**Background**

Small farms and spraying contractors treat orchards, terraces and wet fields that a tractor can't enter. They buy equipment through farm dealers, who also do the repairs. We need a battery-powered spraying quadcopter with a 16 L tank for them. One person takes it to the field in a pickup, refills it and changes its battery at each landing.

**Goals**

- Carry 16 L (16 kg) of liquid and spray about 2 L/min.
- Hover for nine minutes with a full tank, on no more than 5,100 W.
- Full thrust of at least 1.7 times the take-off weight, for gusts and pull-ups.
- Pack for transport within 900 x 900 x 700 mm, by one person without tools.
- A filler opening of at least 80 mm, usable with the battery in place.

**Constraints**

- 1,000 aircraft a year.
- No more than 2.6 m across the turning rotors, and 45 kg at take-off.
- It uses the pack that dealers already stock: 51.8 V, 20 Ah, 186 x 260 x 90 mm, 6.35 kg, with an anti-spark plug rated at 180 A and 400 A peak.
- It works in rain, dust and crop chemicals, and is rinsed with a hose after use.
- The pilot needs satellite positioning, a forward camera and obstacle sensing.
- Works cost of at most 1,800 euros without the battery. Dealers must be able to replace a damaged arm with hand tools.
- We have a general workshop for machining, sheet metal, welding and assembly. The region's suppliers offer composites, forgings, extrusions, mouldings in plastic and rubber, castings, pressings, electronics, textiles and the usual finishes.

# The design

I start from weight. I budget 21 kg with the battery and an empty tank, so 37 kg at take-off. That is 37 x 9.81 / 4 = 91 N per rotor in hover. For gusts I size each rotor for 188 N, and that is the load case for everything from the blades to the middle of the frame.

The rotor is 820 mm across. I expect 95 N from it at 3,050 rpm for 3.5 N m, and 188 N at 4,300 rpm for 6.9 N m. At 91 N the four shafts take about 4.2 kW. Rotors of 700 mm would need 4.9 kW, which leaves too little of the 5,100 W for losses. Within the 2.6 m limit I could fit 960 mm rotors, but torque grows with diameter, to about 3.9 N m in hover. The direct-drive motor I want to buy gives 3.6 N m continuously and 6.9 N m at peak, so the model has 820 mm, which the check below finds too small.

**Sixteen litres that drain away**

Two side tanks would leave the middle free. If one emptied first, though, 8 kg at 200 mm would tip the aircraft with 16 N m. One tank between splayed legs puts a full load only 12 mm ahead of the centre. The last litres gather at the sump in front, but by then they weigh little. The battery lies on a tray above the tank and slides in from the rear. The filler stands ahead of the canopy, with an 89 mm mouth.

The tank is rotationally moulded HDPE with 3 mm walls. At 1,000 a year this suits a large closed shape with a cheap mould. It asks for generous radii, and I give the outside edges 7 mm. Blind threaded bosses are spin-welded into the wall, so no screw pierces it. The tray's bent-down wings end in rails that tie the two side frames together and pass the weight of tank and battery to the upper braces. A pin through each leg stops those braces from sliding down.

**Packing 2.3 m into a pickup**

With fixed arms and folded blades, the motors alone would span 1,061 + 104 = 1,165 mm, which is too much. Detachable arms would mean opening power plugs and wet hoses in the field. So each arm folds 135 degrees about an upright pin 352 mm from the centre, and the blades fold back along it. Folded, the aircraft is about 770 x 740 mm. A magnet under each motor mount holds the arm on its neighbour's steel rest.

Open, the joint sees 188 N x 398 mm = 75 N m. The pin shouldn't carry that. A tongue on the root lies in a recess of the sleeve, and both share a 3.5 degree cone. A hand-turned M46 x 2 collar draws over the cone and wedges the joint shut. A toggle latch would be quicker, but wear would turn straight into play. Nine turns free the tongue, and the collar stays on its thread.

The hinge's sleeve is die-cast A380: its knuckles and recess come in one shot with 0.5 to 1 degree of draft, and only the seats, cone, thread and holes are machined. The root's tongue is the tightest spot. I estimate 134 MPa at full thrust. A die-cast root, with a yield of about 160 MPa, would have a margin of 1.2, which is too thin for a casting that carries a rotor. So the root is forged in 6061-T6 as a plain blank and machined all over, for 276 / 134 = 2.1, at more cost.

The cost aim decides the tubes and decks. Carbon would save about 0.65 kg of the 1.6 kg in the arm tubes and stubs, but costs more, and the mass limit has room. I use 40 mm 6061-T6 tube, 2 mm thick inboard of the hinge and 1.5 mm outboard. At the outer clamp the stub sees 188 x 604 mm = 114 N m, or 53 MPa. The front left stub also carries the receiver's mast. Its cable hole raises the stress there to about 63 MPa on the net section, before the hole's edge effect; three times that, 190 MPa, stays below the 276 MPa of yield.

Each stub lies in die-cast clamps between two 2 mm aluminium decks, 54 mm apart between their middles. Bolts pass through metal only, so creep in the plastic body can't loosen them. The body is moulded in PA6-GF30 with 3 mm walls. It encloses the distribution board and joins the leg sockets, whose inner screws run up into the lower deck.

**Blades, motors and current**

A blade of about 93 g, with its centre 183 mm from the axis, pulls 3.4 to 3.5 kN at 4,300 rpm. Each root turns on a steel sleeve held at both ends, by the milled 7075 hub below and a 3 mm strap above. A pivot held at one end only would bend. Disc springs press PTFE washers with 130 N; at a friction of 0.05, the 0.08 N m keeps a blade where it is put up to about 35 degrees of tilt. Blades are moulded in PA6-GF30: 4,000 of each hand a year pay for two moulds. The root is cored and the edges thicken towards it.

The stator and magnets are bought. The die-cast base and bell cap and the turned shaft and rotor ring are ours, with two 6001 bearings. Full thrust takes about 78 A per arm and 310 A in all, which is inside the plug's 400 A peak but above its continuous rating, so it is for seconds only.

A heavy-copper board under a hatch feeds the arms through keyed plugs. With only the pack's own fuse and protection board, a short in an arm's leads could start a fire, so a 125 A fuse is soldered in ahead of each socket. At three quarters of its rating it carries 94 A; a 100 A fuse would carry 75 A, less than the 78 A of full thrust. The leads run inside the tubes, with slack coiled in the stubs for folding and rubber plugs gripping them on both sides. Each speed controller sits on its arm under a finned lid, in the rotor's wash.

The pilot disarms by radio, but a stray signal could start a rotor beside someone refilling the tank. A latching switch in the body's nose, just above the filler, therefore holds the motors off on the ground. The flight controller ignores it in the air, where a wet contact could otherwise stop all four rotors.

A bought diaphragm pump, rated at 5 L/min open and 3.5 bar, draws through a strainer and flow meter. The 8 mm hoses run under the rear arms to two drops with two fan tips each. Four tips pass 4 x 0.6 = 2.4 L/min at 3 bar. I leave the front arms dry, so the aircraft doesn't fly into its own spray.

**Building and repairing it**

Assembly goes upwards. The tank gets its pump, tray and hoses, then the side frames, body, lower deck, clamps with stubs, and upper deck. Finished arms are pinned on, then the board, hatch, canopy and battery follow. To change an arm, a dealer pulls the battery's plug and the camera's, lifts the canopy (six screws) and the hatch (four), unplugs the arm, frees its throttle lead, the rubber plug in the stub and any hose, loosens the collar and draws the hinge pin. If the arm's fuse has blown, the board is changed too: six plugs, two lugs and four screws.

**Check against the brief**

The larger rotors and motors aren't in the model below yet; they hold up its release.

- 16 L: met; the tank has room for that and about 1 L of air.
- 2 L/min: to be tested. The tips pass it at 3 x (2 / 2.4)^2 = 2.1 bar, but the pump's flow at that plus the hoses' loss isn't known. Its curve must show it, or the pump must grow.
- Nine minutes: 5,440 W x 0.15 h = 816 Wh, 79% of the pack. To be tested.
- 5,100 W: missed. At 39.5 kg hover draws about 105 A x 51.8 V = 5,440 W. The rotors must grow to 960 mm, for 5,440 x 820 / 960 = 4,650 W, with heavier, dearer motors of 8.1 N m peak and 4.5 N m continuous, as their own weight adds to the 4.2 N m of hover. Power grows with weight to the power of 1.5, so 5,100 W is reached at 39.5 x (5,100 / 4,650)^(2/3) = 42 kg; hover power must be measured at the new weight. Still to be worked out are the blade's outline, pitch and strength at that length, how the longer blades fold, and the motor's size and weight.
- Thrust: 4 x 188 / 387 = 1.9 times the weight on paper, against 1.7; to be tested on a stand. It uses all of the motor's peak torque.
- Packed size: met as drawn, about 770 x 740 x 631 mm in 900 x 900 x 700 mm; to be worked out again with the longer blades. Without tools: met, by hand-turned collars and magnets.
- Filler: met, 89 mm against 80, and clear of the battery.
- Span: met, 2,320 mm of 2,600, or 2,460 mm with the larger rotors.
- Take-off mass: 37 kg estimated, to be weighed. Adding up the parts comes nearer to 39.5 kg, which is 5.5 kg below the limit of 45 kg. The 5,100 W leave only 2.5 kg of that for the larger rotors and motors.
- Battery fit: 186 x 260 mm in a tray of 187 x 262 mm; the pack's tolerance must be checked. Plug: met, 105 A in hover and 310 A at peak, against 180 and 400 A.
- Rain, dust and rinsing: to be tested. Foam rings, grommets and silicone close the bay. Crop chemicals: not shown; the lenses, canopy, seals and hoses must be soaked in them, and any that crack or swell need another material.
- Positioning, camera and obstacle radar: met, all fitted.
- Arm change with hand tools: met; ten screws, a clip and a pin.
- Works cost: not costed against the 1,800 euros, which must be done before release. Aluminium tubes and decks, and the rotationally moulded tank, serve it; the forged roots and larger motors count against it.

These weak spots stay open. At 39.5 kg, hover takes about 3.57 of the motor's 3.6 N m, and the power limit is missed. The hinge tongue, the mast's stub and the blade roots need load and fatigue tests. A blown arm fuse would bring the aircraft down, though the short behind it costs that rotor anyway. The buyer must be asked whether it needs a parachute. A lead shorted on the bench must still show that the fuse breaks the current of a full pack. The stop switch acts through the flight controller and doesn't cut the supply; only pulling the battery's plug does that. Until the speed controllers get a cut-off line of their own, the plug must be pulled before refilling.

design.py (build123d, millimetres) builds the pieces and their assembly, and ends with product, the parts list, where each made piece names the folder of its shop programs. Its other words: bodies: what moves as one, the first standing still; joins: how the copies of a body hold; joints: a tree, each at 0 in the pose drawn; stops: copies that meet at the end of a range; cables: drawn only; order: each copy with the way it comes from, and how far; show: about six seconds of the product at work; carries: the load of its use; yearly: how many are made in a year; spec: the ratings, loads, sizes and flows of such a product; drives: what moves each axis; tools: tool points with their payload; balances: it walks, flies, swims or balances. Part 1 of 4:

FILE: design.py
"""Crop-spraying quadcopter, 16 L: four folding arms, four direct-drive rotors with folding blades, a tank between the legs."""

import functools
import math

from build123d import *


# Layout. The nose points to -y. Along an arm, x runs outward and z = 0 is the tube's axis.
ARM_Z = 520
MOTOR_R = 750
ARMS = {"front left": -45, "rear left": 45, "rear right": 135, "front right": 225}
SPIN = (-1, 1, -1, 1)  # +1: anticlockwise from above
SPRAY_ARMS = (1, 2)
TUBE_D = 40
TUBE_R = TUBE_D / 2
DRAFT = 1
SLOPE = math.tan(math.radians(DRAFT))
CLEAR = {3: 3.4, 4: 4.5, 5: 5.5}  # clearance holes
TAPPING_PILOT = 2.3

# Centre body. A plan is (to the nose, to the arm facets, to the waist).
WAIST_ANGLE = 13
BODY_WALL = 3
BODY_FILLET, RIB_FILLET = BODY_WALL / 2, BODY_WALL / 4  # between walls, and at the roots of ribs and bosses
BODY_RIM_Z, BODY_BELT_Z, BODY_BOTTOM_Z = 24, -4, -44
BODY_FLOOR_Z = BODY_BOTTOM_Z + BODY_WALL
BODY_RIM, BODY_BELT, BODY_BOTTOM = (168, 163.5, 130), (167, 162.5, 129), (164.5, 160, 118)
BODY_COLLAR_D, BODY_COLLAR_R, BODY_BORE = 47, 173, 40.3
NOSE_RIBS_X, FACET_RIB_Y = (-38, -9, 0, 9, 38), 32
RIB_W, RIB_TOP_Z, WAIST_RIB_X = 2.2, -29, 138
CLAMP_R, CLAMP_BOLT_Y, CLAMP_H, CLAMP_W, CLAMP_GAP, CLAMP_WEB = (72, 140), 27, 26, 12, 0.5, (3, 21.5)
CLAMP_BOLTS = [(r, s * CLAMP_BOLT_Y) for r in CLAMP_R for s in (-1, 1)]
CLAMP_PIPS, PIP_D, PIP_H, PIP_HOLE = [(r, s * 9) for r in CLAMP_R for s in (-1, 1)], 4, 1.8, 4.2  # they locate the clamps in the decks
DOWEL_D, DOWEL_HOLE, STUB_DOWEL_L = 4, 4.1, 8  # dowels clock the stubs and the arm tubes
GROMMETS, GROMMET_D = [(-104, -24), (104, -24)], 20
GROMMET_WAYS = {"radar": (0, -3.2, 3.5), "pump": (0, 3.2, 4), "pump signal": (-4.4, 0, 2)}
INLET_Y, INLET_HOLE, INLET_SCREW_X = 146, (36, 18), 25  # QS10 panel plug
SWITCH_X, SWITCH_D, SWITCH_HOLE, SWITCH_THREAD, SWITCH_L, SWITCH_NUT = -23.5, 16, 16.2, 15, 25, (19, 3)  # the stop switch sits between two ribs of the nose, above the filler; nut: across flats and height
CAMERA_LEAD_Z, LEAD_HOLE, CAMERA_SOCKET_Y = 10, 8, -146  # the lead's M5 plug passes the canopy and goes into a socket under the nose
MAST_LEAD_D, MAST_BUSH_BORE, MAST_BUSH_Z = 10.5, 8, 17.5  # the foot's bush lines the hole in the stub and passes a 4-way JST GH plug
DECK_T, DECK_Z, DECK_PLAN = 2, CLAMP_H, (167, 162.5, 129)
DECK_TOP = DECK_Z + DECK_T
LOWER_DECK_Z, LOWER_DECK_WAIST, LOWER_DECK_ARM = -CLAMP_H - DECK_T, 94, (150, 39)  # to its waist; an arm's reach and half width
DECK_WINDOWS = [(0, 118, 70, 56), (-108, 0, 22, 56), (108, 0, 22, 56)]
HATCH_HALF, HATCH_CORNER = 57, 27  # the arms' plugs and the distribution board come out through it
HATCH_PLATE, HATCH_MIDDLE, HATCH_SCREWS = (192, 50), (56, 76), [(i * 91, j * 18) for i in (-1, 1) for j in (-1, 1)]
HATCH_TOP = DECK_TOP + DECK_T
# A foam ring under the deck and one on it keep rain and spray out. The stubs are set in their collars with silicone
SEAL_T, SEAL_GAP, SEAL_OUT, SEAL_IN = 3, DECK_Z - BODY_RIM_Z, DECK_PLAN, (162, 157.5, 124)
SEAL_RIB_INSET, SEAL_RIB_W, SEAL_RIB_CORNER, SEAL_RIB_FILLET = 2, 1, 1.5, 0.5  # the canopy's rib on the upper ring
CLINCH_HOLE, DECK_NUT_HOLE = 4.2, 5.4  # for clinch nuts M3 and M4

# Canopy: heights of its crown, a row for each y, a column for each x from the middle out.
CANOPY_WALL, CANOPY_DRAFT, CANOPY_PLAN = 2, 4, (175, 168.6, 136)
CANOPY_NOSE_Z, CANOPY_RIM_Z, CANOPY_DROP_X = -2, 24.5, (63, 96)
CROWN_X = (0, 30, 58, 84, 110, 136, 165)
CROWN = {-186: (28, 28, 28, 28, 28, 28, 28),
         -124: (57, 57, 56, 54, 50, 44, 37),
         -62: (72, 71, 69, 64, 53, 46, 39),
         0: (79, 78, 76, 68, 53, 46, 39),
         62: (78, 77, 75, 68, 53, 46, 39),
         124: (66, 65, 64, 60, 50, 44, 37),
         186: (40, 40, 39, 38, 36, 34, 32)}
CANOPY_SCREWS = [(s * x, y) for x, y in ((52, -148), (136, -78), (136, 78)) for s in (-1, 1)]
CAMERA_Z, CAMERA_W, CAMERA_SCREW_X, CAMERA_PIVOT, CAMERA_EAR = 22, 26, 7.5, 14.5, 22
BRACKET_T, CAMERA_BRACKET_W = 2, 14

# Arm hinge, from its joint face
HINGE_R = 352
FOLD = 135
STUB_FROM, STUB_TO, STUB_WALL = 62, HINGE_R - 1, 2
ROOT_L, ROOT_D, FLANGE_T, FLANGE_Y = 69, 47, 7, (-25, 30)
PIN_Y, PIN_D, KNUCKLE_R, KNUCKLE_PITCH, KNUCKLE_T = -33, 6, 7, 7.5, 7.2
SLEEVE_WEB = 9  # the sleeve's knuckles thicken towards their feet
FLANGE_H = 6 * KNUCKLE_PITCH + KNUCKLE_T
TUBE_SOCKET = TUBE_D + 0.2
LINER_X, LINER_D, LINER_BORE = (-63, -11), 35.7, 26  # a thick ring in the stub takes the root's screws
BUSH_D, BUSH_L = 8, 6
# The root's tongue and the sleeve make a half lap with one cone, which the collar wedges shut. The tongue's cheeks reach over flats on the sleeve and carry the lift.
TONGUE_L, TONGUE_PLAY, TONGUE_OUT, TONGUE_WEDGE, TONGUE_TURNED = 28, 0.02, 26.9, 3.5, 9
LAP_D, LAP_STOCK, CHEEK_Y, CHEEK_ANGLE, CHEEK_PLAY, CHEEK_GAP = 43, 0.8, -13, 12, 0.15, 0.4  # the sleeve's flats stay as cast, so the cheeks have play on them and a gap at their edges
ROOT_SCREWS = [(-52, 0), (-20, 0), (-52, 180), (-20, 180), (-57, 90), (-37, 90), (-17, 90)]  # (x, degrees round the tube from +y)
HOSE_EYE_X, HOSE_Z = -32, -33
SLEEVE_L, SLEEVE_D, SLEEVE_SEAT, SLEEVE_BORE, SLEEVE_END_D, SLEEVE_DOWEL = 58, 47.6, 8, 37, 43.4, (21, 5)  # the tube runs on under the thread; dowel: x and length
LOCK_THREAD, LOCK_PITCH, LOCK_FROM, LOCK_TO, LOCK_TURNS, RELIEF_R = 46, 2, 33, SLEEVE_L, 9, 2  # M46 x 2, running out in a round relief
COLLAR_FROM, COLLAR_L, COLLAR_D, COLLAR_GRIP, COLLAR_NECK, COLLAR_LIP_D, COLLAR_FLUTES = 12, 72, 56.5, 38, 58, 50, 30
COLLAR_NUT, COLLAR_RELIEF, COLLAR_THROAT = (23, 50), 3.4, 41.4
LOCK_RING, LOCK_RING_Z, LOCK_RING_GROOVE = (39, 2.5), 66, (44, 3.4)  # an O-ring drags on the tube: it keeps the collar from turning back, and grit from the thread
REST_T, REST_W, REST_SCREW_Z, REST_DROP, REST_REACH, REST_TIP, REST_TIP_ANGLE = 3, 14, 18, 33, 19, 12, 115  # its tip is turned up into a tab for the magnet
CATCH_D, CATCH_T, CATCH_SEAT, CATCH_BOSS, CATCH_ASIDE = 12, 4, 12.2, 18, 3  # an N52 magnet under the pod, beside a motor bolt, holds the folded arm on its rest
ARM_TUBE_FROM, ARM_TUBE_TO, ARM_TUBE_WALL = HINGE_R + SLEEVE_SEAT, 797, 1.5

# Motor mount, from the rotor's axis
MOUNT_X, MOUNT_RING_R, MOUNT_TOP = (-50, 56), 23.5, 28
MOUNT_BOLT_X, MOUNT_BOLT_Y, MOUNT_EAR = 28, 25.5, 8
MOUNT_KEY_X, MOUNT_KEY_D = -14, 5  # a peg in the saddle's bed stands in a hole of the tube and sets the rotor upright
MOTOR_BOLTS = [(i * MOUNT_BOLT_X, j * MOUNT_BOLT_Y) for i in (-1, 1) for j in (-1, 1)]
PINCH_BOLTS = [(0, j * MOUNT_BOLT_Y) for j in (-1, 1)]
DROP_X, PLATE_Z, PLATE_T, PLATE_SIZE, PLATE_SCREW_X = -13, -34, 4, (64, 50), 18

# Motor, from the underside of its base
MOTOR_D, BASE_FLOOR, BASE_RIM_H, BASE_BOSS_H = 104, 3, 12, 11
TOWER_D, TOWER_H, TOWER_BORE = 35, 38, 24
SHAFT_D, BEARING_D, BEARING_W = 12, 28, 8  # 6001-2RS C3
BEARING_SEAT, BEARING_FLOAT = BEARING_D + 0.02, 0.1  # H7: the outer rings slide in and are bonded; the upper one stands clear of its shoulder
BEARINGS_Z = (BASE_FLOOR, TOWER_H - BEARING_W)
SPACER_D, SPACER_BORE, SPACER_L = 16, 12.1, BEARINGS_Z[1] - BEARINGS_Z[0] - BEARING_W  # between the inner rings
STATOR_BORE, STATOR_D, STATOR_Z, STATOR_H, STATOR_SLOTS, COIL_END = 62, 95, 18, 16, 36, 4
CARRIER_H = STATOR_Z + STATOR_H + 2
MAGNET_BORE, MAGNET_H, POLES = 96, 18, 42
RING_BORE, RING_Z, RING_H = 101, 13, 27
BELL_Z, BELL_H, BELL_VENT, BELL_VANES, BELL_FOOT, BELL_NOSE_D = RING_Z + RING_H, 10, 3, 12, 4, 16
BELL_SKIRT_BORE, BELL_CUTTER_D, BELL_CUTTER_R = 96, 25, 58.5  # the cooling slots are arcs of that diameter round that radius
SHAFT_HEAD_D, SHAFT_HEAD_H, SHAFT_END_Z, SHAFT_PRESS, SHAFT_WAIST = 18, 3, 0.4, 0.04, 11.7
CIRCLIP_GROOVE, CIRCLIP_T, CIRCLIP_SLOT = 11.5, 1, 1.1  # DIN 471 12 x 1
PHASE_NOTCH_W, PHASE_Z, PHASE_PITCH = 16, 35, 4.5

# Propeller, from the top of the bell
HUB_Z = MOUNT_TOP + BELL_Z + BELL_H
HUB_D, HUB_EAR_H, HUB_W, HUB_H, HUB_BLEND = 44, 4, 20, 8, 7
HUB_BOLTS = [(i * 8, j * 15) for i in (-1, 1) for j in (-1, 1)]
PIVOT_X, POST_X, POST_SIZE, POST_CORNER = 39, 20.5, (9, 16), 3
PIVOT_D, PIVOT_BORE, BLADE_ROOT_D, BLADE_ROOT_H, STRAP_T = 8, 5.2, 26, 12, 3
WASHER_D, WASHER_BORE, WASHER_T = 16, 8.4, 1.6
DISC_BORE, DISC_T, DISC_H, DISC_GAP = 8.2, 0.4, 0.75, 1.3  # two disc springs, 1.8 high when free, press the root with 130 N
PIVOT_H = DISC_GAP + BLADE_ROOT_H + 2 * WASHER_T
BLADE_Z = DISC_GAP + WASHER_T + BLADE_ROOT_H / 2
BLADE_CORES, BLADE_CORE_R, BLADE_CORE_D, BLADE_CORE_WEB = 10, 10, 2, 3  # a ring of blind holes in each face cores out the root, well away from its bore
BLADE_EDGE, BLADE_NECK_EDGE, BLADE_NECK_L, BLADE_CAMBER = 0.9, 4.5, 76, 0.04  # the edges thicken towards the root
BLADE_SPINE_W, BLADE_SPINE_L = 2.8, 56  # a rib on each face runs from the boss out into the blade
BLADE_SWING = (-96.9, 99.2)  # of an anticlockwise blade, between the faces of its post
# From the pivot: station, leading edge, trailing edge, thickness, pitch angle. A rotor lifts 95 N at 3050 rpm with 3.5 N m, and 188 N at 4300 rpm with 6.9 N m.
BLADE = [(2, 12, -12, 5.7, 0), (24, 16, -18, 5.7, 5), (50, 23, -31, 5.7, 11.5), (76, 26, -41, 5.7, 14.3), (135, 24, -37, 5.6, 13), (250, 19, -28, 4.2, 9.4), (371, 13, -18, 2, 7.2)]
BLADE_SECTIONS = 43

# Speed controller, from its middle on the tube's axis
ESC_R, ESC_L, ESC_W, ESC_SKIRT_Z, ESC_FLOOR_Z, ESC_RIM_Z, ESC_NECK_L, ESC_NECK_Z = 620, 120, 51, 10, 23, 40, 19, 26
ESC_FILLET = 1  # between its floor and its walls
ESC_SCREWS = [(i * 50, j * 16.5) for i in (-1, 1) for j in (-1, 1)]
ESC_BOARD, ESC_BOARD_Z, BOARD_T = (110, 43), 27, 1.6
ESC_PORT_X, ESC_PORT_D, ESC_PORT_Z, ESC_NECK_SCREW_X = -32, 22, 15.5, 69  # the port passes the leads' XT60 plug
CABLE_CLAMP_R, STUB_BUNG_R, CABLE_CLAMP_L = ARM_TUBE_FROM + 1, 78, 8  # split rubber plugs grip the leads on both sides of their slack and seal the tubes
CLAMP_WAYS = {"plus": (2.5, -1.2, 4), "minus": (-2.5, -1.2, 4), "throttle": (0, 2.8, 2.2)}  # (y, z, diameter)
BUNG_WAYS = {"plus": (3.6, 10, 4), "minus": (-3.6, 10, 4), "throttle": (0, -4, 2.2), "receiver": (0, 2, 2.5)}
ESC_STRAP_X, ESC_STRAP_W, ESC_EAR_Y = -54, 11, 26.5
LID_T, LID_FIN_Z, LID_FINS, LID_FIN_PITCH, LID_HUMP_Z, LID_HUMP_X, LID_HUMP = 2.5, 50, 7, 5.6, 56, -29, (44, 36)
FET_X, FET_PITCH, FET_ROW, HEAT_RIB_Z, HEAT_RIB = 13, 16, 13, 30.2, (5.5, 38)  # two columns of transistors, a row for each phase
PHASE_PAD_X, PHASE_PAD_Y, POWER_PAD_Y, LEAD_PAD_X, LEAD_PAD_Y = 48, 7, 3.6, 6, 1.6
MOTOR_SOCKET, MOTOR_PLUG = ((11, 22), (6, 18, 6), 16), ((9, 22), (6, 18, 6), 11)  # (high and wide, tongue, long)

# Lamp, from the end of the mount
LENS_D, LENS_LOBE_D, LENS_LOBES, LENS_H, LENS_DOME_D, LENS_DOME_H, LENS_SPIGOT, LENS_WALL = 42, 48, 8, 12, 23, 19, 8, 2.2
LENS_BEAD_H, LENS_BEAD_W, LENS_BEAD_PLAY = 0.8, 2.5, 0.15  # a bead on its spigot lies in a groove of the motor mount
LAMP_BOARD_D, LAMP_BOARD_Z, LAMP_SCREW_R, LAMP_HOLE = 34, 2, 13.5, 2.4

# Landing gear. On a side frame, x runs along the skid, z up the legs and y inward.
SKID_X, SKID_Z, SKID_L, LEG_Y, LEG_LEAN, LEG_D, LEG_WALL = 300, 14, 518, 70, 21.5, 20, 1.5
LEAN_SIN, LEAN_COS = math.sin(math.radians(LEG_LEAN)), math.cos(math.radians(LEG_LEAN))
LEG_TOP = (ARM_Z + BODY_BOTTOM_Z - SKID_Z) / LEAN_COS
LEG_TOP_X = SKID_X - LEG_TOP * LEAN_SIN
LEG_FROM, LEG_SEAT = LEG_D / 2 + 1.5, 8
FITTING_D = 26
TEE_L, TEE_H, TEE_SCREW_Z, TEE_GAP, TEE_BOSS = 38, 36, 25, 0.3, 13.5
SOCKET_L, SOCKET_T, SOCKET_SCREW_X, SOCKET_CROSS_Z, SOCKET_BORE = 40, 4, 19, -26, LEG_D + 0.2
SOCKET_HEEL, SOCKET_GUSSET_X = 30, 7.5  # the flange reaches inward to two more screws, which go into the lower deck
BRACES_Z, BRACE_RING_H, BRACE_H, BRACE_W, BRACE_SLIT = (130, 345), 24, 18, 15, 8
BRACE_RIBS_X, BRACE_PINCH_X, HANGER_X, RAIL_X = (22, 38), 53, 30, 92
STOP_PIN_D = 4  # a pin through each leg bears the brace that carries the tank
STOP_PIN_Z = BRACES_Z[1] - (BRACE_RING_H + STOP_PIN_D) / 2
FOOT_L, FOOT_D, FOOT_END, FOOT_GROOVES = 54, 28, 6, (9, 19)

# Tank, from the middle of its top. Corners are the centres of its edge radius, for the +x half.
TANK_TOP, TANK_WALL, TANK_ROUND, TANK_BLEND, TANK_OFF_LEG = 357, 3, 7, 3, 17.5
TANK_SHOULDER = [(-100, -7), (100, -7), (-122, -54), (115, -54)]  # (y, z) on the flank that follows the legs
TANK_REAR_Y, TANK_SUMP_Y, TANK_SUMP_Z = 218, -174, -180
TANK_BELLY = [(-160, TANK_SUMP_Z), (196, -128)]  # (y, z) at the ends of its sloping floor
TANK_CORNERS = [(84, -168, -7), (108, -164, -7), (84, -193, -32), (116, -181, -32), (84, -196, -113), (135, -171, -83), (101, -173, -121), (18, -188, TANK_SUMP_Z), (18, *TANK_BELLY[0]),
                (100, 204, -7), (84, TANK_REAR_Y, -22), (84, TANK_REAR_Y, -104), (128, 190, -60), (122, 130, -112), (70, *TANK_BELLY[1])]  # 16 L and 1 L of air
FILLER_Y, NOSE_D, NOSE_TOP, NOSE_BOTTOM, NOSE_CHIN = -250, 146, -12, -85, (-262, -58)
NECK_D, NECK_TOP = 116, 26
AIR_WAY_D, AIR_WAY_TOP, AIR_WAY_Y = 40, -1, (-150, -210)  # a bead behind the cap lets the air out from under the roof
NECK_MOUTH, NECK_PITCH, NECK_CREST, NECK_THREAD_Z, NECK_TURNS = 89, 6, (120, 1), 4, 2  # crest: diameter and width
CAP_D, CAP_H, CAP_WALL, CAP_BORE, CAP_LOBES, VENT_D = 125, 33, 2.5, 117, 12, 6
CAP_ROOT, CAP_RELIEF = (120.8, 1.4), (-11, -2.5)  # its thread is chased on the lathe
CAP_GASKET_T, CAP_GASKET_D, CAP_GASKET_BORE, CAP_GASKET_FITTED = 3, CAP_BORE + 0.4, 104, 2.1  # closed-cell EPDM sponge, squeezed by 100 N
TANK_INSERT_D, TANK_INSERT_L, TANK_INSERT_HEAD, TANK_INSERT_FLANGE = 10, 9, 2, 20  # blind bosses, spin-welded into the wall
TRAY_INSERTS = [(i * 70, y) for i in (-1, 1) for y in (-108, 0, 108)]
PUMP_INSERTS, PUMP_Z = [(i * 31, j * 24) for i in (-1, 1) for j in (-1, 1)], -58
RADAR_INSERTS = [(i * 20, -243) for i in (-1, 1)]
OUTLET_D = 22
HOSE_TEE_Y, HOSE_TEE_D = 58, 15  # along the belly, aft of the sump
HOSE_TEE_EYE, HOSE_TEE_EYE_D = (-11, 11), 9  # the tee's eye is screwed to a boss, which holds the delivery hoses up
RADAR, RADAR_BACK_Y, RADAR_Z, RADAR_SCREWS = (70, 60, 22), -225, -129, [(i * 40, j * 14) for i in (-1, 1) for j in (-1, 1)]
RADAR_BRACKET_W, RADAR_BRACKET_L, RADAR_BRACKET_H, RADAR_BRACKET_CORNER = 92, 28, 66, 6
BATTERY, BATTERY_PAD = (186, 260, 90), (14, 240, 5)  # pad
BATTERY_Z = BATTERY_PAD[2]
BATTERY_SEAM_Z, BATTERY_GRIP = 14, (90, 16, 22)
TRAY, TRAY_T, TRAY_SLOTS_Y, TRAY_SLOT = (202, 258), 2, (-100, -40, 40, 100), (4, 28)
TRAY_LIP_W, TRAY_FRONT_LIP, TRAY_REAR_LIP = 176, 12, 8  # the battery lies between two lips and four guides
TRAY_GUIDES_Y, TRAY_GUIDE, TRAY_GUIDE_X, TRAY_NOTCH_W = (-70, 70), (8, 16), 91.5, 20
TRAY_EDGE = 0.3  # brushing breaks its cut edges
TRAY_WING_W, RAIL_H = 40, 20  # its wings tie the side frames together and end in the rails that carry the tank
TRAY_Z = TANK_TOP + TANK_INSERT_HEAD
STRAPS_Y, WEBBING = (-40, 40), (25, 1.2)

# Spray drop, from the underside of the nozzle plate
ROD_D, ROD_L, ROD_BORE, ROD_PORT_Z, ROD_TAP, ROD_NIPPLE = 13, 108, 5, -73, (5, 12), (10, 10)
BOOT_CUP, BOOT_SLEEVE = (30, 13), (19, 55)
NOZZLE_FORK_Z, NOZZLE_BRANCH, NOZZLE_SPLAY = -68, 26, 52
MAST_WALL, MAST_EAR_Z = 1.5, 24  # its screws end flush with the stub's bore
MAST_R, MAST_D, MAST_Z, MAST_L, MAST_SCREW_X, MAST_FOOT_H, PUCK = 197, 14, 23, 78, 14, 35, (54, 15)

# Distribution board and avionics (place, size)
PDB_HALF, PDB_CORNER, PDB_Z, PDB_T, PDB_SOCKET_R, OUTLET_PAD_X, BOARD_HOLE = 55, 26, -33, 2, 36, 2.5, 3.2
PDB_SCREWS = [(i * 48, j * 14) for i in (-1, 1) for j in (-1, 1)]
PDB_MAINS, PDB_OUTLETS = [(9, 43), (-9, 43)], [(13, -46), (-13, -46)]
PDB_FUSE_R, ARM_FUSE = 22, (12, 10, 5)  # between the board's middle and each arm's socket
TERMINAL, TERMINAL_HOLE, LUG_T, LUG_L, MAINS_D = (13, 13, 10), 6.4, 2, 28, 8.5
FLIGHT_CONTROLLER, POWER_MODULE = ((0, 0, HATCH_TOP), (48, 72, 16)), ((0, -100, DECK_TOP), (54, 40, 14))
RADIO, CAN_HUB = ((68, 0, HATCH_TOP), (30, 46, 13)), ((-68, 0, HATCH_TOP), (34, 48, 12))

X, Y, Z = Vector(1, 0, 0), Vector(0, 1, 0), Vector(0, 0, 1)
BELOW, ABOVE = (Align.CENTER, Align.CENTER, Align.MAX), (Align.CENTER, Align.CENTER, Align.MIN)
CUT, KEEP = Mode.SUBTRACT, Mode.INTERSECT


# Features that many pieces share. Those that return nothing act on the piece that is being built.

def level(z):
    return Plane.XY.offset(z)


def facing(origin, z, x=None):
    return Location(Plane(origin, x_dir=x, z_dir=z))


def round_bar(start, end, d, mode=Mode.ADD):
    way = Vector(end) - Vector(start)
    add(Solid.make_cylinder(d / 2, way.length, Plane(start, z_dir=way)), mode=mode)


def holes(places, d, z0, z1):
    add([Solid.make_cylinder(d / 2, abs(z1 - z0), Plane((x, y, min(z0, z1)))) for x, y in places], mode=CUT)


def bosses(places, d, z0, z1, draft=DRAFT, mode=Mode.ADD):
    """Drafted bosses or cored holes, d across at z0 and narrower towards z1."""
    h = abs(z1 - z0)
    tip = d / 2 - h * math.tan(math.radians(draft))
    add([Solid.make_cone(d / 2, tip, h, Plane((x, y, z0), z_dir=(0, 0, z1 - z0))) for x, y in places], mode=mode)


def drafted(size, z0, z1, at=(0, 0), corner=0, draft=DRAFT, turn=0, edge=0):
    """A block of that size at z0, narrower towards z1; edge is the radius round its narrow end."""
    if draft < 0:
        grown = 2 * abs(z1 - z0) * math.tan(math.radians(-draft))
        return drafted((size[0] + grown, size[1] + grown), z1, z0, at, corner, -draft, turn)
    with BuildPart() as block:
        with BuildSketch():
            RectangleRounded(*size, corner) if corner else Rectangle(*size)
        extrude(amount=abs(z1 - z0), taper=draft)
        if edge:
            fillet(edges_at(block, abs(z1 - z0)), edge)
    return Pos(*at, z0) * Rot(0, 0, turn) * Rot(180 * (z1 < z0), 0, 0) * block.part


def turned(profile, axis=Axis.Z, arc=360):
    """The solid of a profile of (radius, place along the axis)."""
    points = [(r, 0, h) if axis == Axis.Z else (h, r, 0) for r, h in profile]
    return Solid.revolve(Face(Wire.make_polygon(points)), arc, axis)


def drilling(d, depth):
    """What a twist drill takes out along +z."""
    return turned([(0, 0), (d / 2, 0), (d / 2, depth), (0, depth + 0.3 * d)])


def edges_at(shape, z):
    """The edges that lie level at that height."""
    return shape.edges().filter_by(lambda edge: all(abs((edge @ t).Z - z) < 0.01 for t in (0, 0.5, 1)))


def polar(r, angle):
    return r * math.cos(math.radians(angle)), r * math.sin(math.radians(angle))


def spun(point, angle):
    return tuple(Vector(*point).rotate(Axis.Z, angle))[:len(point)]


# Centre body

def plan(sizes, inset=0):
    """Corners of the body's outline: nose and tail, four arm facets, and a waist on each side."""
    nose, facet, waist = sizes[0] - inset, (sizes[1] - inset) * math.sqrt(2), sizes[2] - inset / math.cos(math.radians(WAIST_ANGLE))
    y = (facet - waist) / (1 + math.tan(math.radians(WAIST_ANGLE)))
    half = [(facet - nose, -nose), (facet - y, -y), (waist, 0), (facet - y, y), (facet - nose, nose)]
    return half + [(-x, -y) for x, y in half]


def faceted(levels):
    return Solid.make_loft([Wire.make_polygon([(x, y, z) for x, y in corners]) for z, corners in levels], ruled=True)


def body_skin():
    """The outside with the arms' collars, whose root fillets run out at the rim."""
    past_rim = [rim + (rim - belt) / 4 for belt, rim in zip((BODY_BELT_Z, *BODY_BELT), (BODY_RIM_Z, *BODY_RIM))]
    collar = turned([(0, 159), (BODY_COLLAR_D / 2, 159), (BODY_COLLAR_D / 2 - 0.3, BODY_COLLAR_R), (0, BODY_COLLAR_R)], Axis.X)
    with BuildPart() as skin:
        add(faceted([(BODY_BOTTOM_Z, plan(BODY_BOTTOM)), (BODY_BELT_Z, plan(BODY_BELT)), (past_rim[0], plan(past_rim[1:]))]))
        add([collar.rotate(Axis.Z, a) for a in ARMS.values()])
        fillet(skin.edges(Select.NEW), BODY_FILLET)
        split(bisect_by=level(BODY_RIM_Z), keep=Keep.BOTTOM)
    return skin.part


def body_room():
    rise = BODY_WALL / (BODY_BELT_Z - BODY_BOTTOM_Z)
    floor = [a + (b - a) * rise for a, b in zip(BODY_BOTTOM, BODY_BELT)]
    with BuildPart() as room:
        add(faceted([(BODY_FLOOR_Z, plan(floor, BODY_WALL)), (BODY_BELT_Z, plan(BODY_BELT, BODY_WALL)), (BODY_RIM_Z, plan(BODY_RIM, BODY_WALL))]))
        fillet(room.edges() - edges_at(room, BODY_BELT_Z) - edges_at(room, BODY_RIM_Z), BODY_FILLET)
    return room.part


def rib(a, b, top=RIB_TOP_Z):
    way = Vector(*b) - Vector(*a)
    return drafted((way.length, RIB_W), BODY_FLOOR_Z - 1, top, ((a[0] + b[0]) / 2, (a[1] + b[1]) / 2), turn=math.degrees(math.atan2(way.Y, way.X)))


def wall_rib(reach_top, reach_bottom, across, angle):
    """A raised line down the outside of a wall that faces +x before it is turned."""
    ends = [(BODY_BOTTOM_Z, reach_bottom, 0.7), (BODY_RIM_Z, reach_top, 1.4)]
    wires = [Wire.make_polygon([(r + dr, across + s * w, z) for dr, s in ((-1, -1), (0.8, -1), (0.8, 1), (-1, 1))]) for z, r, w in ends]
    return Solid.make_loft(wires, ruled=True).rotate(Axis.Z, angle)


LEG_SCREWS = [(i * LEG_TOP_X, j * LEG_Y + k * SOCKET_SCREW_X) for i in (1, -1) for j in (-i, i) for k in (-1, 1)]
HEEL_SCREWS = [(x - math.copysign(SOCKET_HEEL, x), y) for x, y in LEG_SCREWS]
INLET_SCREWS = [(s * INLET_SCREW_X, INLET_Y) for s in (-1, 1)]
SWITCH_FACE = facing((SWITCH_X, -(BODY_BELT[0] + BODY_BOTTOM[0]) / 2, (BODY_BELT_Z + BODY_BOTTOM_Z) / 2), (0, BODY_BOTTOM_Z - BODY_BELT_Z, BODY_BOTTOM[0] - BODY_BELT[0]), X)  # on the body's nose: z outward
DECK_BOLTS = [spun(p, a) for a in ARMS.values() for p in CLAMP_BOLTS]
DECK_PIPS = [spun(p, a) for a in ARMS.values() for p in CLAMP_PIPS]


def body_ribs():
    """Ribs tie the bosses under the lower deck to each other, to the waist and to the middle"""
    x, y = (max(p[k] for p in HEEL_SCREWS) for k in (0, 1))
    with BuildPart() as ribs:
        with Locations((0, 0, BODY_FLOOR_Z)):
            Box(2 * BODY_RIM[0], 2 * BODY_RIM[0], BODY_WALL, align=BELOW)
        rim = edges_at(ribs, BODY_FLOOR_Z)
        for s in (-1, 1):
            add([rib((s * x, -y), (s * x, y)), rib((-x, s * y), (x, s * y)), rib((-x, s * (y - 2 * SOCKET_SCREW_X)), (x, -s * (y - 2 * SOCKET_SCREW_X)), PDB_Z - 4)])
            add([rib((s * x, side * LEG_Y), (s * WAIST_RIB_X, side * LEG_Y)) for side in (-1, 1)])
        bosses(HEEL_SCREWS, 11, BODY_FLOOR_Z, LOWER_DECK_Z)
        bosses(PDB_SCREWS, 7, BODY_FLOOR_Z, PDB_Z)
        fillet(edges_at(ribs, BODY_FLOOR_Z) - rim, RIB_FILLET)
    return ribs.part


def make_body(drilled=True):
    with BuildPart() as body:
        add(body_skin())
        for x in NOSE_RIBS_X:
            add(wall_rib(BODY_RIM[0], BODY_BOTTOM[0], x, -90))
        for a in ARMS.values():
            add([wall_rib(BODY_RIM[1], BODY_BOTTOM[1], s * FACET_RIB_Y, a) for s in (-1, 1)])
        add(body_room() - body_ribs(), mode=CUT)
        for a in ARMS.values():
            add(turned([(0, 155), (BODY_BORE / 2, 155), (BODY_BORE / 2 + 0.3, BODY_COLLAR_R), (0, BODY_COLLAR_R)], Axis.X).rotate(Axis.Z, a), mode=CUT)
        bosses(HEEL_SCREWS, CLEAR[4] + 0.6, BODY_BOTTOM_Z, LOWER_DECK_Z, mode=CUT)
        holes(PDB_SCREWS, TAPPING_PILOT, BODY_FLOOR_Z - 1, PDB_Z)
        holes(LEG_SCREWS, CLEAR[4], BODY_BOTTOM_Z, BODY_FLOOR_Z)
        holes(INLET_SCREWS, CLEAR[3], BODY_BOTTOM_Z, BODY_FLOOR_Z)
        holes(GROMMETS, GROMMET_D, BODY_BOTTOM_Z, BODY_FLOOR_Z)
        add(drafted(INLET_HOLE, BODY_FLOOR_Z, BODY_BOTTOM_Z, (0, INLET_Y), 2), mode=CUT)
        holes([(0, CAMERA_SOCKET_Y)], CLEAR[5], BODY_BOTTOM_Z, BODY_FLOOR_Z)
        if drilled:
            round_bar((SWITCH_FACE * Pos(0, 0, 1)).position, (SWITCH_FACE * Pos(0, 0, -BODY_WALL - 1)).position, SWITCH_HOLE, CUT)
    return body.part


def make_root_clamp(drilled=True):
    """Half of the clamp for an arm's stub, two beds joined by webs: its joint face is towards z = 0."""
    (inner, outer), (web, web_top) = CLAMP_R, CLAMP_WEB
    with BuildPart() as clamp:
        for r in CLAMP_R:
            with BuildPart():
                round_bar((r - CLAMP_W, 0, 0), (r + CLAMP_W, 0, 0), TUBE_D + 7)
                add(drafted((CLAMP_W, 60), CLAMP_GAP, CLAMP_H, (r, 0), draft=1.5), mode=KEEP)
            add(drafted((4, 2 * CLAMP_BOLT_Y), CLAMP_GAP, CLAMP_H, (r, 0), draft=1.5))
        add([drafted((outer - inner, web), CLAMP_GAP, web_top, ((inner + outer) / 2, s * CLAMP_BOLT_Y), draft=1.2) for s in (-1, 1)])
        bosses(CLAMP_BOLTS, 10.5, CLAMP_GAP, CLAMP_H)
        bosses([(inner, 0)], 8, TUBE_R, CLAMP_H, 2)
        bosses(CLAMP_PIPS, PIP_D + 0.4, TUBE_R, CLAMP_H + PIP_H, 2)
        bosses(CLAMP_BOLTS, CLEAR[4] + 0.9, CLAMP_GAP, CLAMP_H, mode=CUT)
        round_bar((0, 0, 0), (outer + CLAMP_W, 0, 0), TUBE_D, CUT)
        if drilled:
            holes([(inner, 0)], DOWEL_D, 0, CLAMP_H)
    return clamp.part


def hatch_outline():
    with BuildSketch() as hatch:
        Rectangle(2 * HATCH_HALF, 2 * HATCH_HALF)
        chamfer(hatch.vertices(), HATCH_CORNER)
        fillet(hatch.vertices(), 5)
    return hatch.sketch


def make_lower_deck():
    """With the deck and the clamps it makes the box that carries the arms."""
    reach, half = LOWER_DECK_ARM
    with BuildPart() as deck:
        with BuildSketch() as flat:
            Rectangle(2 * LOWER_DECK_WAIST, 2 * LOWER_DECK_WAIST)
            for a in (45, -45):
                Rectangle(2 * reach, 2 * half, rotation=a)
            fillet(flat.vertices(), 8)
            add(hatch_outline(), mode=CUT)
        extrude(amount=DECK_T)
        holes(DECK_BOLTS + HEEL_SCREWS, DECK_NUT_HOLE, 0, DECK_T)
        holes(DECK_PIPS, PIP_HOLE, 0, DECK_T)
    return deck.part


def make_deck():
    with BuildPart() as deck:
        with BuildSketch() as flat:
            Polygon(*plan(DECK_PLAN), align=None)
            fillet(flat.vertices(), 5)
            for x, y, w, h in DECK_WINDOWS:
                with Locations((x, y)):
                    RectangleRounded(w, h, 8, mode=CUT)
            add(hatch_outline(), mode=CUT)
        extrude(amount=DECK_T)
        holes(DECK_BOLTS, CLEAR[4], 0, DECK_T)
        holes(DECK_PIPS, PIP_HOLE, 0, DECK_T)
        holes(CANOPY_SCREWS + HATCH_SCREWS, CLINCH_HOLE, 0, DECK_T)
    return deck.part


def make_hatch_plate():
    """It bridges the deck's hatch and carries flight controller, radio and hub."""
    with BuildPart() as plate:
        with BuildSketch() as flat:
            Rectangle(*HATCH_PLATE)
            Rectangle(*HATCH_MIDDLE)
            fillet(flat.vertices(), 4)
        extrude(amount=DECK_T)
        holes(HATCH_SCREWS, CLEAR[3], 0, DECK_T)
    return plate.part


def make_rim_seal():
    with BuildPart() as seal:
        with BuildSketch():
            Polygon(*plan(SEAL_OUT), align=None)
            Polygon(*plan(SEAL_IN), align=None, mode=CUT)
        extrude(amount=SEAL_T)
    return seal.part


def canopy_form(wall):
    """The canopy's outside as a solid; with a wall, the room under it, whose upright corners are rounded too."""
    sections = []
    for y, heights in CROWN.items():
        half = [(x, y, z - 1.05 * wall) for x, z in zip(CROWN_X, heights)]
        crown = [(-x, y, z) for x, y, z in half[:0:-1]] + half
        skirt = [crown[-1], (CROWN_X[-1], y, -30), (-CROWN_X[-1], y, -30), crown[0]]
        sections.append(Wire([Edge.make_spline([Vector(p) for p in crown], parameters=[p[0] for p in crown]), *Wire.make_polygon(skirt, close=False).edges()]))
    lean, low = math.tan(math.radians(CANOPY_DRAFT)), CANOPY_NOSE_Z - 8 - wall
    with BuildPart() as form:
        add(faceted([(z, plan(CANOPY_PLAN, wall + (z - CANOPY_NOSE_Z) * lean)) for z in (low, 100)]))
        add(Solid.make_loft(sections), mode=KEEP)
        round_the_crown = [e for e in form.edges() if min(v.Z for v in e.vertices()) > DECK_TOP]
        fillet(form.edges() - edges_at(form, low) if wall else round_the_crown, 3.5 - wall)
    return form.part


def canopy_underside(reach=260):
    """All that lies under the canopy's rim, which drops at the nose."""
    near, far = CANOPY_DROP_X
    with BuildPart() as under:
        with BuildSketch(Plane.XZ):
            Polygon((-reach, -60), (reach, -60), (reach, CANOPY_RIM_Z), (far, CANOPY_RIM_Z), (near, CANOPY_NOSE_Z), (-near, CANOPY_NOSE_Z), (-far, CANOPY_RIM_Z), (-reach, CANOPY_RIM_Z), align=None)
        extrude(amount=reach)
        with Locations((0, reach / 2, CANOPY_RIM_Z)):
            Box(2 * reach, reach, CANOPY_RIM_Z + 60, align=BELOW)
    return under.part


NOSE_Y = -CANOPY_PLAN[0] + (CAMERA_Z - CANOPY_NOSE_Z) * math.tan(math.radians(CANOPY_DRAFT))
NOSE = facing((0, NOSE_Y, CAMERA_Z), (0, -math.cos(math.radians(CANOPY_DRAFT)), math.sin(math.radians(CANOPY_DRAFT))), X)  # on the canopy's nose: z outward, y up
CAMERA_SCREWS = [(s * CAMERA_SCREW_X, -2) for s in (-1, 1)]
NOSE_HOLES = [*[(x, y, CLEAR[3]) for x, y in CAMERA_SCREWS], (0, CAMERA_LEAD_Z - CAMERA_Z, LEAD_HOLE)]
WELL_Z = DECK_TOP + CANOPY_WALL


def canopy_wells(wall):
    """The screw wells, or with a wall the bosses round them."""
    return [Solid.make_cone(3.1 + wall, 3.7 + wall, 34, Plane((x, y, WELL_Z - CANOPY_WALL * bool(wall)))) for x, y in CANOPY_SCREWS]


def seal_rib():
    low, high = DECK_TOP + SEAL_GAP, 70
    lean = (high - low) * math.tan(math.radians(0.6))
    with BuildPart() as ring:
        for inset, grow, corner, mode in ((0, -lean, SEAL_RIB_CORNER + SEAL_RIB_W, Mode.ADD), (SEAL_RIB_W, lean, SEAL_RIB_CORNER, CUT)):
            with BuildPart(mode=mode) as side:
                add(faceted([(low, plan(SEAL_OUT, SEAL_RIB_INSET + inset)), (high, plan(SEAL_OUT, SEAL_RIB_INSET + inset + grow))]))
                fillet(side.edges() - edges_at(side, low) - edges_at(side, high), corner)
    return ring.part


def canopy_room():
    with BuildPart() as room:
        add(canopy_form(CANOPY_WALL))
        add(seal_rib(), mode=CUT)
        fillet(room.edges(Select.NEW), SEAL_RIB_FILLET)
        add(canopy_wells(1.7), mode=CUT)
    return room.part


def make_canopy(drilled=True):
    with BuildPart() as canopy:
        add(canopy_form(0))
        add(canopy_room(), mode=CUT)
        add(canopy_underside(), mode=CUT)
        add(canopy_wells(0), mode=CUT)
        holes(CANOPY_SCREWS, CLEAR[3], DECK_TOP, WELL_Z)
        for x, y, d in NOSE_HOLES * drilled:
            round_bar((NOSE * Pos(x, y, 1)).position, (NOSE * Pos(x, y, -4)).position, d, CUT)
    return canopy.part


def make_camera_bracket():
    half, t = CAMERA_W / 2, BRACKET_T
    with BuildPart() as bracket:
        with BuildSketch(Plane.XZ) as section:
            with Locations((0, CAMERA_EAR / 2)):
                Rectangle(2 * (half + t), CAMERA_EAR)
            fillet(section.vertices().group_by(Axis.Y)[0], 2 * t)
            with Locations((0, CAMERA_EAR + t)):
                RectangleRounded(2 * half, 2 * CAMERA_EAR, t, mode=CUT)
        extrude(amount=CAMERA_BRACKET_W / 2, both=True)
        with BuildSketch(Plane.YZ):
            with Locations((0, CAMERA_PIVOT - 10)):
                SlotCenterToCenter(20, CAMERA_BRACKET_W, rotation=90)
        extrude(amount=half + t, both=True, mode=KEEP)
        round_bar((-half - t, 0, CAMERA_PIVOT), (half + t, 0, CAMERA_PIVOT), CLEAR[3], CUT)
        holes(CAMERA_SCREWS, CLINCH_HOLE, 0, t)
    return bracket.part


def make_mast_foot():
    ears = [(s * MAST_SCREW_X, 0) for s in (-1, 1)]
    with BuildPart() as foot:
        round_bar((-22, 0, 0), (22, 0, 0), TUBE_D + 6)
        add(drafted((2 * MAST_SCREW_X + 10, 24), 16.5, 30, corner=4), mode=KEEP)
        bosses([(0, 0)], MAST_D + 5, 18, MAST_FOOT_H)
        bosses(ears, 7.5, 18, MAST_EAR_Z)
        round_bar((-22, 0, 0), (22, 0, 0), TUBE_D, CUT)
        bosses([(0, 0)], MAST_D + 0.27, MAST_FOOT_H, MAST_Z, 0.55, CUT)
        bosses([(0, 0)], MAST_LEAD_D - 0.2, TUBE_R + 0.5, MAST_BUSH_Z)
        holes([(0, 0)], MAST_BUSH_BORE, MAST_BUSH_Z, MAST_Z)
        holes(ears, CLEAR[3], 18, MAST_EAR_Z)
    return foot.part


def make_mast():
    with BuildPart() as mast:
        Cylinder(MAST_D / 2, MAST_L, align=ABOVE)
        Hole(MAST_D / 2 - MAST_WALL)
    return mast.part


def make_distribution_board():
    with BuildPart() as board:
        with BuildSketch() as flat:
            Rectangle(2 * PDB_HALF, 2 * PDB_HALF)
            chamfer(flat.vertices(), PDB_CORNER)
        extrude(amount=PDB_T)
        holes(PDB_SCREWS, BOARD_HOLE, 0, PDB_T)
        holes([spun((PDB_SOCKET_R, s * POWER_PAD_Y), a) for a in ARMS.values() for s in (-1, 1)], 4.5, 0, PDB_T)  # XT60
        holes([(x + s * OUTLET_PAD_X, y) for x, y in PDB_OUTLETS for s in (-1, 1)], 1.8, 0, PDB_T)  # XT30
        holes(PDB_MAINS, TERMINAL_HOLE, 0, PDB_T)
    return board.part


# Landing gear

SIDES = [Rot(0, 0, a) * facing((SKID_X, 0, SKID_Z), (-LEAN_SIN, 0, LEAN_COS), Y) for a in (0, 180)]
LEG_HOLES_Z = (TEE_SCREW_Z, LEG_TOP + SOCKET_CROSS_Z)


def make_leg():
    with BuildPart() as leg:
        round_bar((0, 0, LEG_FROM), (0, 0, LEG_TOP - LEG_SEAT), LEG_D)
        round_bar((0, 0, 0), (0, 0, LEG_TOP), LEG_D - 2 * LEG_WALL, CUT)
        for z in LEG_HOLES_Z:
            round_bar((0, -LEG_D, z), (0, LEG_D, z), CLEAR[4], CUT)
        round_bar((0, -LEG_D, STOP_PIN_Z), (0, LEG_D, STOP_PIN_Z), STOP_PIN_D, CUT)
    return leg.part


def make_skid():
    with BuildPart() as skid:
        round_bar((-SKID_L / 2, 0, 0), (SKID_L / 2, 0, 0), LEG_D)
        round_bar((-SKID_L / 2, 0, 0), (SKID_L / 2, 0, 0), LEG_D - 2 * LEG_WALL, CUT)
        for x in (-LEG_Y, LEG_Y):
            round_bar((x, -LEG_D, 0), (x, LEG_D, 0), CLEAR[4], CUT)
    return skid.part


def make_tee_half():
    """The skid lies along x and the leg along y."""
    screws = [(0, 0), (0, TEE_SCREW_Z)]
    with BuildPart() as tee:
        round_bar((-TEE_L, 0, 0), (TEE_L, 0, 0), FITTING_D)
        round_bar((0, 0, 0), (0, 2 * TEE_H, 0), FITTING_D - 0.4)
        add(drafted((TEE_L, 2 * TEE_H), TEE_GAP, FITTING_D), mode=KEEP)
        bosses(screws, 9, 9, TEE_BOSS)
        round_bar((-TEE_L, 0, 0), (TEE_L, 0, 0), LEG_D, CUT)
        round_bar((0, LEG_FROM, 0), (0, 2 * TEE_H, 0), LEG_D, CUT)
        holes(screws, CLEAR[4], 0, TEE_BOSS)
    return tee.part


def make_brace(drilled=True):
    rings = [(-LEG_Y, 0), (LEG_Y, 0)]
    a, b = BRACE_RIBS_X
    cells = [(-a + 1.5, a - 1.5), (a + 1.5, b - 1.5), (-b + 1.5, -a - 1.5), (b + 1.5, LEG_Y), (-LEG_Y, -b - 1.5)]
    with BuildPart() as brace:
        for side in (-1, 1):
            bosses(rings, FITTING_D, 0, side * BRACE_RING_H / 2)
            add(drafted((2 * LEG_Y, BRACE_W), 0, side * BRACE_H / 2, draft=0.6))
        for side in (-1, 1):
            bosses(rings, LEG_D, 0, side * BRACE_RING_H / 2, -0.6, CUT)
            add([drafted((x1 - x0, BRACE_SLIT), 0, side * BRACE_RING_H / 2, ((x0 + x1) / 2, 0), draft=-DRAFT) for x0, x1 in cells], mode=CUT)
        if drilled:
            for x in (-BRACE_PINCH_X, -HANGER_X, HANGER_X, BRACE_PINCH_X):
                round_bar((x, -BRACE_W, 0), (x, BRACE_W, 0), CLEAR[4], CUT)
    return brace.part


SOCKET_FACE = Plane((0, 0, 0), x_dir=X, z_dir=(0, -LEAN_SIN, LEAN_COS))  # the body's underside, seen from the leg
SOCKET_HOLES = [(s * SOCKET_SCREW_X, y) for s in (-1, 1) for y in (0, SOCKET_HEEL)]


def make_leg_socket(drilled=True):
    front, back = -(FITTING_D + 3) / 2, (SOCKET_HEEL + 7.5) * LEAN_COS
    with BuildPart() as socket:
        add(drafted((2 * SOCKET_SCREW_X + 14, back - front), 16, -14, (0, (front + back) / 2), corner=8))
        split(bisect_by=SOCKET_FACE.offset(-SOCKET_T))
        with BuildPart():
            add([drafted((3, back - 8), 16, -24, (s * SOCKET_GUSSET_X, back / 2 + 3), draft=0.6) for s in (-1, 1)])
            split(bisect_by=Plane((0, back - 2, 8), z_dir=(0, -6, 5)))
        bosses([(0, 0)], FITTING_D + 0.8, 8, -SOCKET_L, 0.6)
        split(bisect_by=SOCKET_FACE, keep=Keep.BOTTOM)
        bosses([(0, 0)], LEG_D, -SOCKET_L, -LEG_SEAT - 0.5, 0.55, CUT)
        bosses([(0, 0)], LEG_D + 0.4, 8, -LEG_SEAT + 4.5, mode=CUT)
        bosses([(0, 0)], LEG_D - 9, -LEG_SEAT + 4.5, -LEG_SEAT - 0.5, mode=CUT)
        if drilled:
            add(Pos(0, 0, -SOCKET_L) * drilling(SOCKET_BORE, SOCKET_L - LEG_SEAT), mode=CUT)
            round_bar((0, -LEG_D, SOCKET_CROSS_Z), (0, LEG_D, SOCKET_CROSS_Z), CLEAR[4], CUT)
            for x, y in SOCKET_HOLES:
                round_bar(SOCKET_FACE.from_local_coords((x, y, 1)), SOCKET_FACE.from_local_coords((x, y, -SOCKET_T - 1)), CLEAR[4], CUT)
    return socket.part


def make_foot():
    r = FOOT_D / 2
    grooves = [p for z in FOOT_GROOVES for p in ((r, z - 1), (r - 0.8, z - 0.5), (r - 0.8, z + 0.5), (r, z + 1))]
    with BuildPart() as foot:
        add(turned([(0, 0), (r - 3, 0), (r, 3), *grooves, (r, 26), (r - 2.2, FOOT_L), (0, FOOT_L)]))
        holes([(0, 0)], LEG_D - 0.4, FOOT_END, FOOT_L)
    return foot.part


# Tank

def flank_x(z, off):
    """x, at a height from the tank's top, of the plane that lies off inside the legs."""
    return SKID_X - (TANK_TOP + z - SKID_Z) * LEAN_SIN / LEAN_COS - off / LEAN_COS


TANK = Pos(0, 0, TANK_TOP)
HANGERS = [side * facing((x, TANK_OFF_LEG, BRACES_Z[1]), -Y) for side in SIDES for x in (-HANGER_X, HANGER_X)]

RAIL_SEATS = [side * facing((x, TANK_OFF_LEG, BRACES_Z[1]), -Y) for side in SIDES for x in (-RAIL_X, RAIL_X)]
TRAY_SEATS = [TANK * Pos(x, y, 0) for x, y in TRAY_INSERTS]
PUMP_FACE = TANK * facing((0, TANK_REAR_Y + TANK_ROUND, PUMP_Z), Y, -X)
PUMP_SEATS = [PUMP_FACE * Pos(x, y, 0) for x, y in PUMP_INSERTS]
RADAR_SEATS = [TANK * facing((x, y, NOSE_BOTTOM), -Z) for x, y in RADAR_INSERTS]
OUTLET_SEAT = TANK * facing((0, TANK_SUMP_Y, TANK_SUMP_Z - TANK_ROUND), -Z, X)
BELLY_FROM, BELLY_TO = (Vector(0, y, z) for y, z in TANK_BELLY)
OVER_HOSE_TEE = TANK * facing(BELLY_FROM, X.cross(BELLY_TO - BELLY_FROM), X) * Pos(0, HOSE_TEE_Y, -TANK_ROUND)
HOSE_TEE_SEAT = OVER_HOSE_TEE * facing(HOSE_TEE_EYE, -Z)
TANK_SEATS = TRAY_SEATS + RAIL_SEATS + RADAR_SEATS + PUMP_SEATS + HANGERS + [HOSE_TEE_SEAT]
TANK_HOLES = [(TANK.inverse() * seat, TANK_INSERT_D) for seat in TANK_SEATS] + [(TANK.inverse() * OUTLET_SEAT, OUTLET_D)]


@functools.cache
def tank_form(wall):
    """The tank's outside as a solid; with a wall, the room in it."""
    corners = TANK_CORNERS + [(flank_x(z, TANK_OFF_LEG + TANK_ROUND), y, z) for y, z in TANK_SHOULDER]
    edge = TANK_ROUND - wall
    with BuildPart() as hull:
        ConvexPolyhedron([(s * x, y, z) for x, y, z in corners for s in (-1, 1)])
        offset(amount=edge, kind=Kind.ARC)
    chin_y, chin_z = NOSE_CHIN
    front = FILLER_Y - NOSE_D / 2
    with BuildPart() as nose:
        with BuildSketch(level(NOSE_BOTTOM + TANK_ROUND)):
            with Locations((0, FILLER_Y + NOSE_D / 2)):
                SlotCenterToCenter(NOSE_D, NOSE_D - 2 * TANK_ROUND, rotation=90)
        extrude(amount=NOSE_TOP - NOSE_BOTTOM - 2 * TANK_ROUND)
        split(bisect_by=Plane((0, chin_y, NOSE_BOTTOM + TANK_ROUND), z_dir=(0, chin_z - NOSE_BOTTOM, chin_y - front)))
        offset(amount=edge, kind=Kind.ARC)
    with BuildPart() as form:
        add(hull.part)
        add(nose.part)
        fillet(form.edges(Select.NEW), TANK_BLEND + wall)
        round_bar((0, FILLER_Y, NOSE_TOP - 20), (0, FILLER_Y, NECK_TOP - wall), NECK_D - 2 * wall)
        fillet(form.edges(Select.NEW), 1 + wall)
        round_bar(*[(0, y, AIR_WAY_TOP - AIR_WAY_D / 2) for y in AIR_WAY_Y], AIR_WAY_D - 2 * wall)
    return form.part


FLANK = math.tan(math.radians(30))


def ridge(base, tip, z, turns):
    """A right-handed trapezoidal thread round the z axis, in half turns from +x. base is a diameter, tip a diameter and a width."""
    r, half = tip[0] / 2, tip[1] / 2
    foot = half + (r - base / 2) * FLANK
    section = Face(Wire.make_polygon([(base / 2, 0, -foot), (r, 0, -half), (r, 0, half), (base / 2, 0, foot)]))
    sweep = Solid.sweep(section, Edge.make_helix(NECK_PITCH, NECK_PITCH / 2, r), is_frenet=True)
    return [Pos(0, 0, z + k * NECK_PITCH / 2) * Rot(0, 0, 180 * k) * sweep for k in range(round(2 * turns))]


def neck_thread():
    return [Pos(0, FILLER_Y, 0) * Rot(0, 0, 90) * half for half in ridge(NECK_D - 1, NECK_CREST, NECK_THREAD_Z, NECK_TURNS)]


def make_tank():
    with BuildPart() as tank:
        add(tank_form(0))
        add(neck_thread())
        add(tank_form(TANK_WALL), mode=CUT)
        holes([(0, FILLER_Y)], NECK_MOUTH, NECK_TOP - 2 * TANK_WALL, NECK_TOP)
        add([Solid.make_cylinder(d / 2, TANK_WALL + 2, Plane(seat).offset(-TANK_WALL - 1)) for seat, d in TANK_HOLES], mode=CUT)
    return tank.part


CAP_Z = NECK_TOP + CAP_GASKET_FITTED
CAP_SKIRT = CAP_H - 6
CAP_PLAY = CAP_ROOT[1] - NECK_CREST[1] + (CAP_ROOT[0] - NECK_CREST[0]) * FLANK
CAP_THREAD_Z = NECK_THREAD_Z - CAP_Z - NECK_PITCH + CAP_PLAY / 2 - 0.1  # the gasket holds it up against the neck's flank


def make_filler_cap(threaded=True):
    """z = 0 is the face that bears on the gasket."""
    r, w, top, skirt = CAP_D / 2, CAP_WALL, CAP_H - CAP_SKIRT, CAP_SKIRT
    with BuildPart() as cap:
        bosses([(0, 0)], CAP_D, -skirt, w)
        for k in range(CAP_LOBES):
            add(drafted((4, 15), -skirt, w - 1, polar(r - 0.5, k * 360 / CAP_LOBES), 1.2, turn=k * 360 / CAP_LOBES))
        add(drafted((22, 4), -skirt, top - 1, (0, -r + 0.2), 1.2))  # thumb tab
        add(drafted((21, 20), w - 1, w + 1.5, (0, -r + 10), 1.2))
        for d in (CAP_D - 8, 72, 32):
            add(turned([(d / 2, w - 1), (d / 2 - 0.3, top), (d / 2 - 2, top), (d / 2 - 2.3, w - 1)]))
        for k in range(3):
            add(drafted((22, 2.2), w - 1, top - 0.5, polar(46, 30 + 120 * k), draft=2, turn=30 + 120 * k))
        bosses([(0, 0)], CAP_BORE - 0.2, -skirt, 0, mode=CUT)
        if threaded:
            holes([(0, 0)], CAP_BORE, -skirt, 0)
            holes([(0, 0)], CAP_ROOT[0] + 0.2, *CAP_RELIEF)
            add([Rot(0, 0, 90) * half for half in ridge(CAP_BORE - 1, CAP_ROOT, CAP_THREAD_Z, NECK_TURNS + 1.5)], mode=CUT)
        holes([(0, 0)], VENT_D, 0, w)
    return cap.part


def make_cap_gasket():
    with BuildPart() as gasket:
        Cylinder(CAP_GASKET_D / 2, CAP_GASKET_T, align=BELOW)
        Hole(CAP_GASKET_BORE / 2)
    return gasket.part


TRAY_SLOT_X = BATTERY[0] / 2 + WEBBING[1] / 2
WING_ANGLE, WING_OFF_LEG = 90 - LEG_LEAN, TANK_OFF_LEG - TANK_INSERT_HEAD
WING_SETBACK = TRAY_T * math.tan(math.radians(WING_ANGLE / 2))
WING_BEND_X = flank_x(TANK_INSERT_HEAD, WING_OFF_LEG) - WING_SETBACK
WING_L = (TRAY_Z - SKID_Z + WING_OFF_LEG * LEAN_SIN) / LEAN_COS - BRACES_Z[1] - WING_SETBACK


def tray_flat():
    """The part of the tray that isn't bent."""
    with BuildSketch() as flat:
        RectangleRounded(*TRAY, 6)
        Rectangle(2 * WING_BEND_X, TRAY_WING_W)
        with Locations(*[(s * TRAY_SLOT_X, y) for s in (-1, 1) for y in TRAY_SLOTS_Y]):
            SlotOverall(TRAY_SLOT[1], TRAY_SLOT[0], rotation=90, mode=CUT)
        with Locations(*[(s * TRAY[0] / 2, y) for s in (-1, 1) for y in TRAY_GUIDES_Y]):
            Rectangle(TRAY[0] - 2 * TRAY_GUIDE_X, TRAY_NOTCH_W, mode=CUT)
        with GridLocations(0, 124, 1, 2):
            RectangleRounded(90, 96, 12, mode=CUT)
        with Locations(*TRAY_INSERTS):
            Circle(CLEAR[4] / 2, mode=CUT)
    return flat.sketch


def tray_lip(high, wide):
    with BuildSketch() as lip:
        Rectangle(high, wide, align=(Align.MIN, Align.CENTER))
        fillet(lip.vertices().group_by(Axis.X)[-1], 3)
    return lip.sketch


def tray_wing():
    with BuildSketch() as wing:
        Rectangle(WING_L, TRAY_WING_W, align=(Align.MIN, Align.CENTER))
        with Locations((WING_L, 0)):
            SlotCenterToCenter(2 * RAIL_X, RAIL_H, rotation=90)
        with Locations(*[(WING_L, s * y) for s in (-1, 1) for y in (HANGER_X, RAIL_X)]):
            Circle(CLEAR[4] / 2, mode=CUT)
    return wing.sketch


def tray_flanges():
    """Each flange's place (where its bend begins, x outward), angle, width at the bend, and outline beyond it."""
    return [*[(Rot(0, 0, a) * Pos(TRAY_GUIDE_X, y), 90, TRAY_GUIDE[1], tray_lip(*TRAY_GUIDE)) for a in (0, 180) for y in TRAY_GUIDES_Y],
            *[(Rot(0, 0, a) * Pos(TRAY[1] / 2, 0), 90, TRAY_LIP_W, tray_lip(high, TRAY_LIP_W)) for a, high in ((-90, TRAY_FRONT_LIP), (90, TRAY_REAR_LIP))],
            *[(Rot(0, 0, a) * Pos(WING_BEND_X, 0), -WING_ANGLE, TRAY_WING_W, tray_wing()) for a in (0, 180)]]
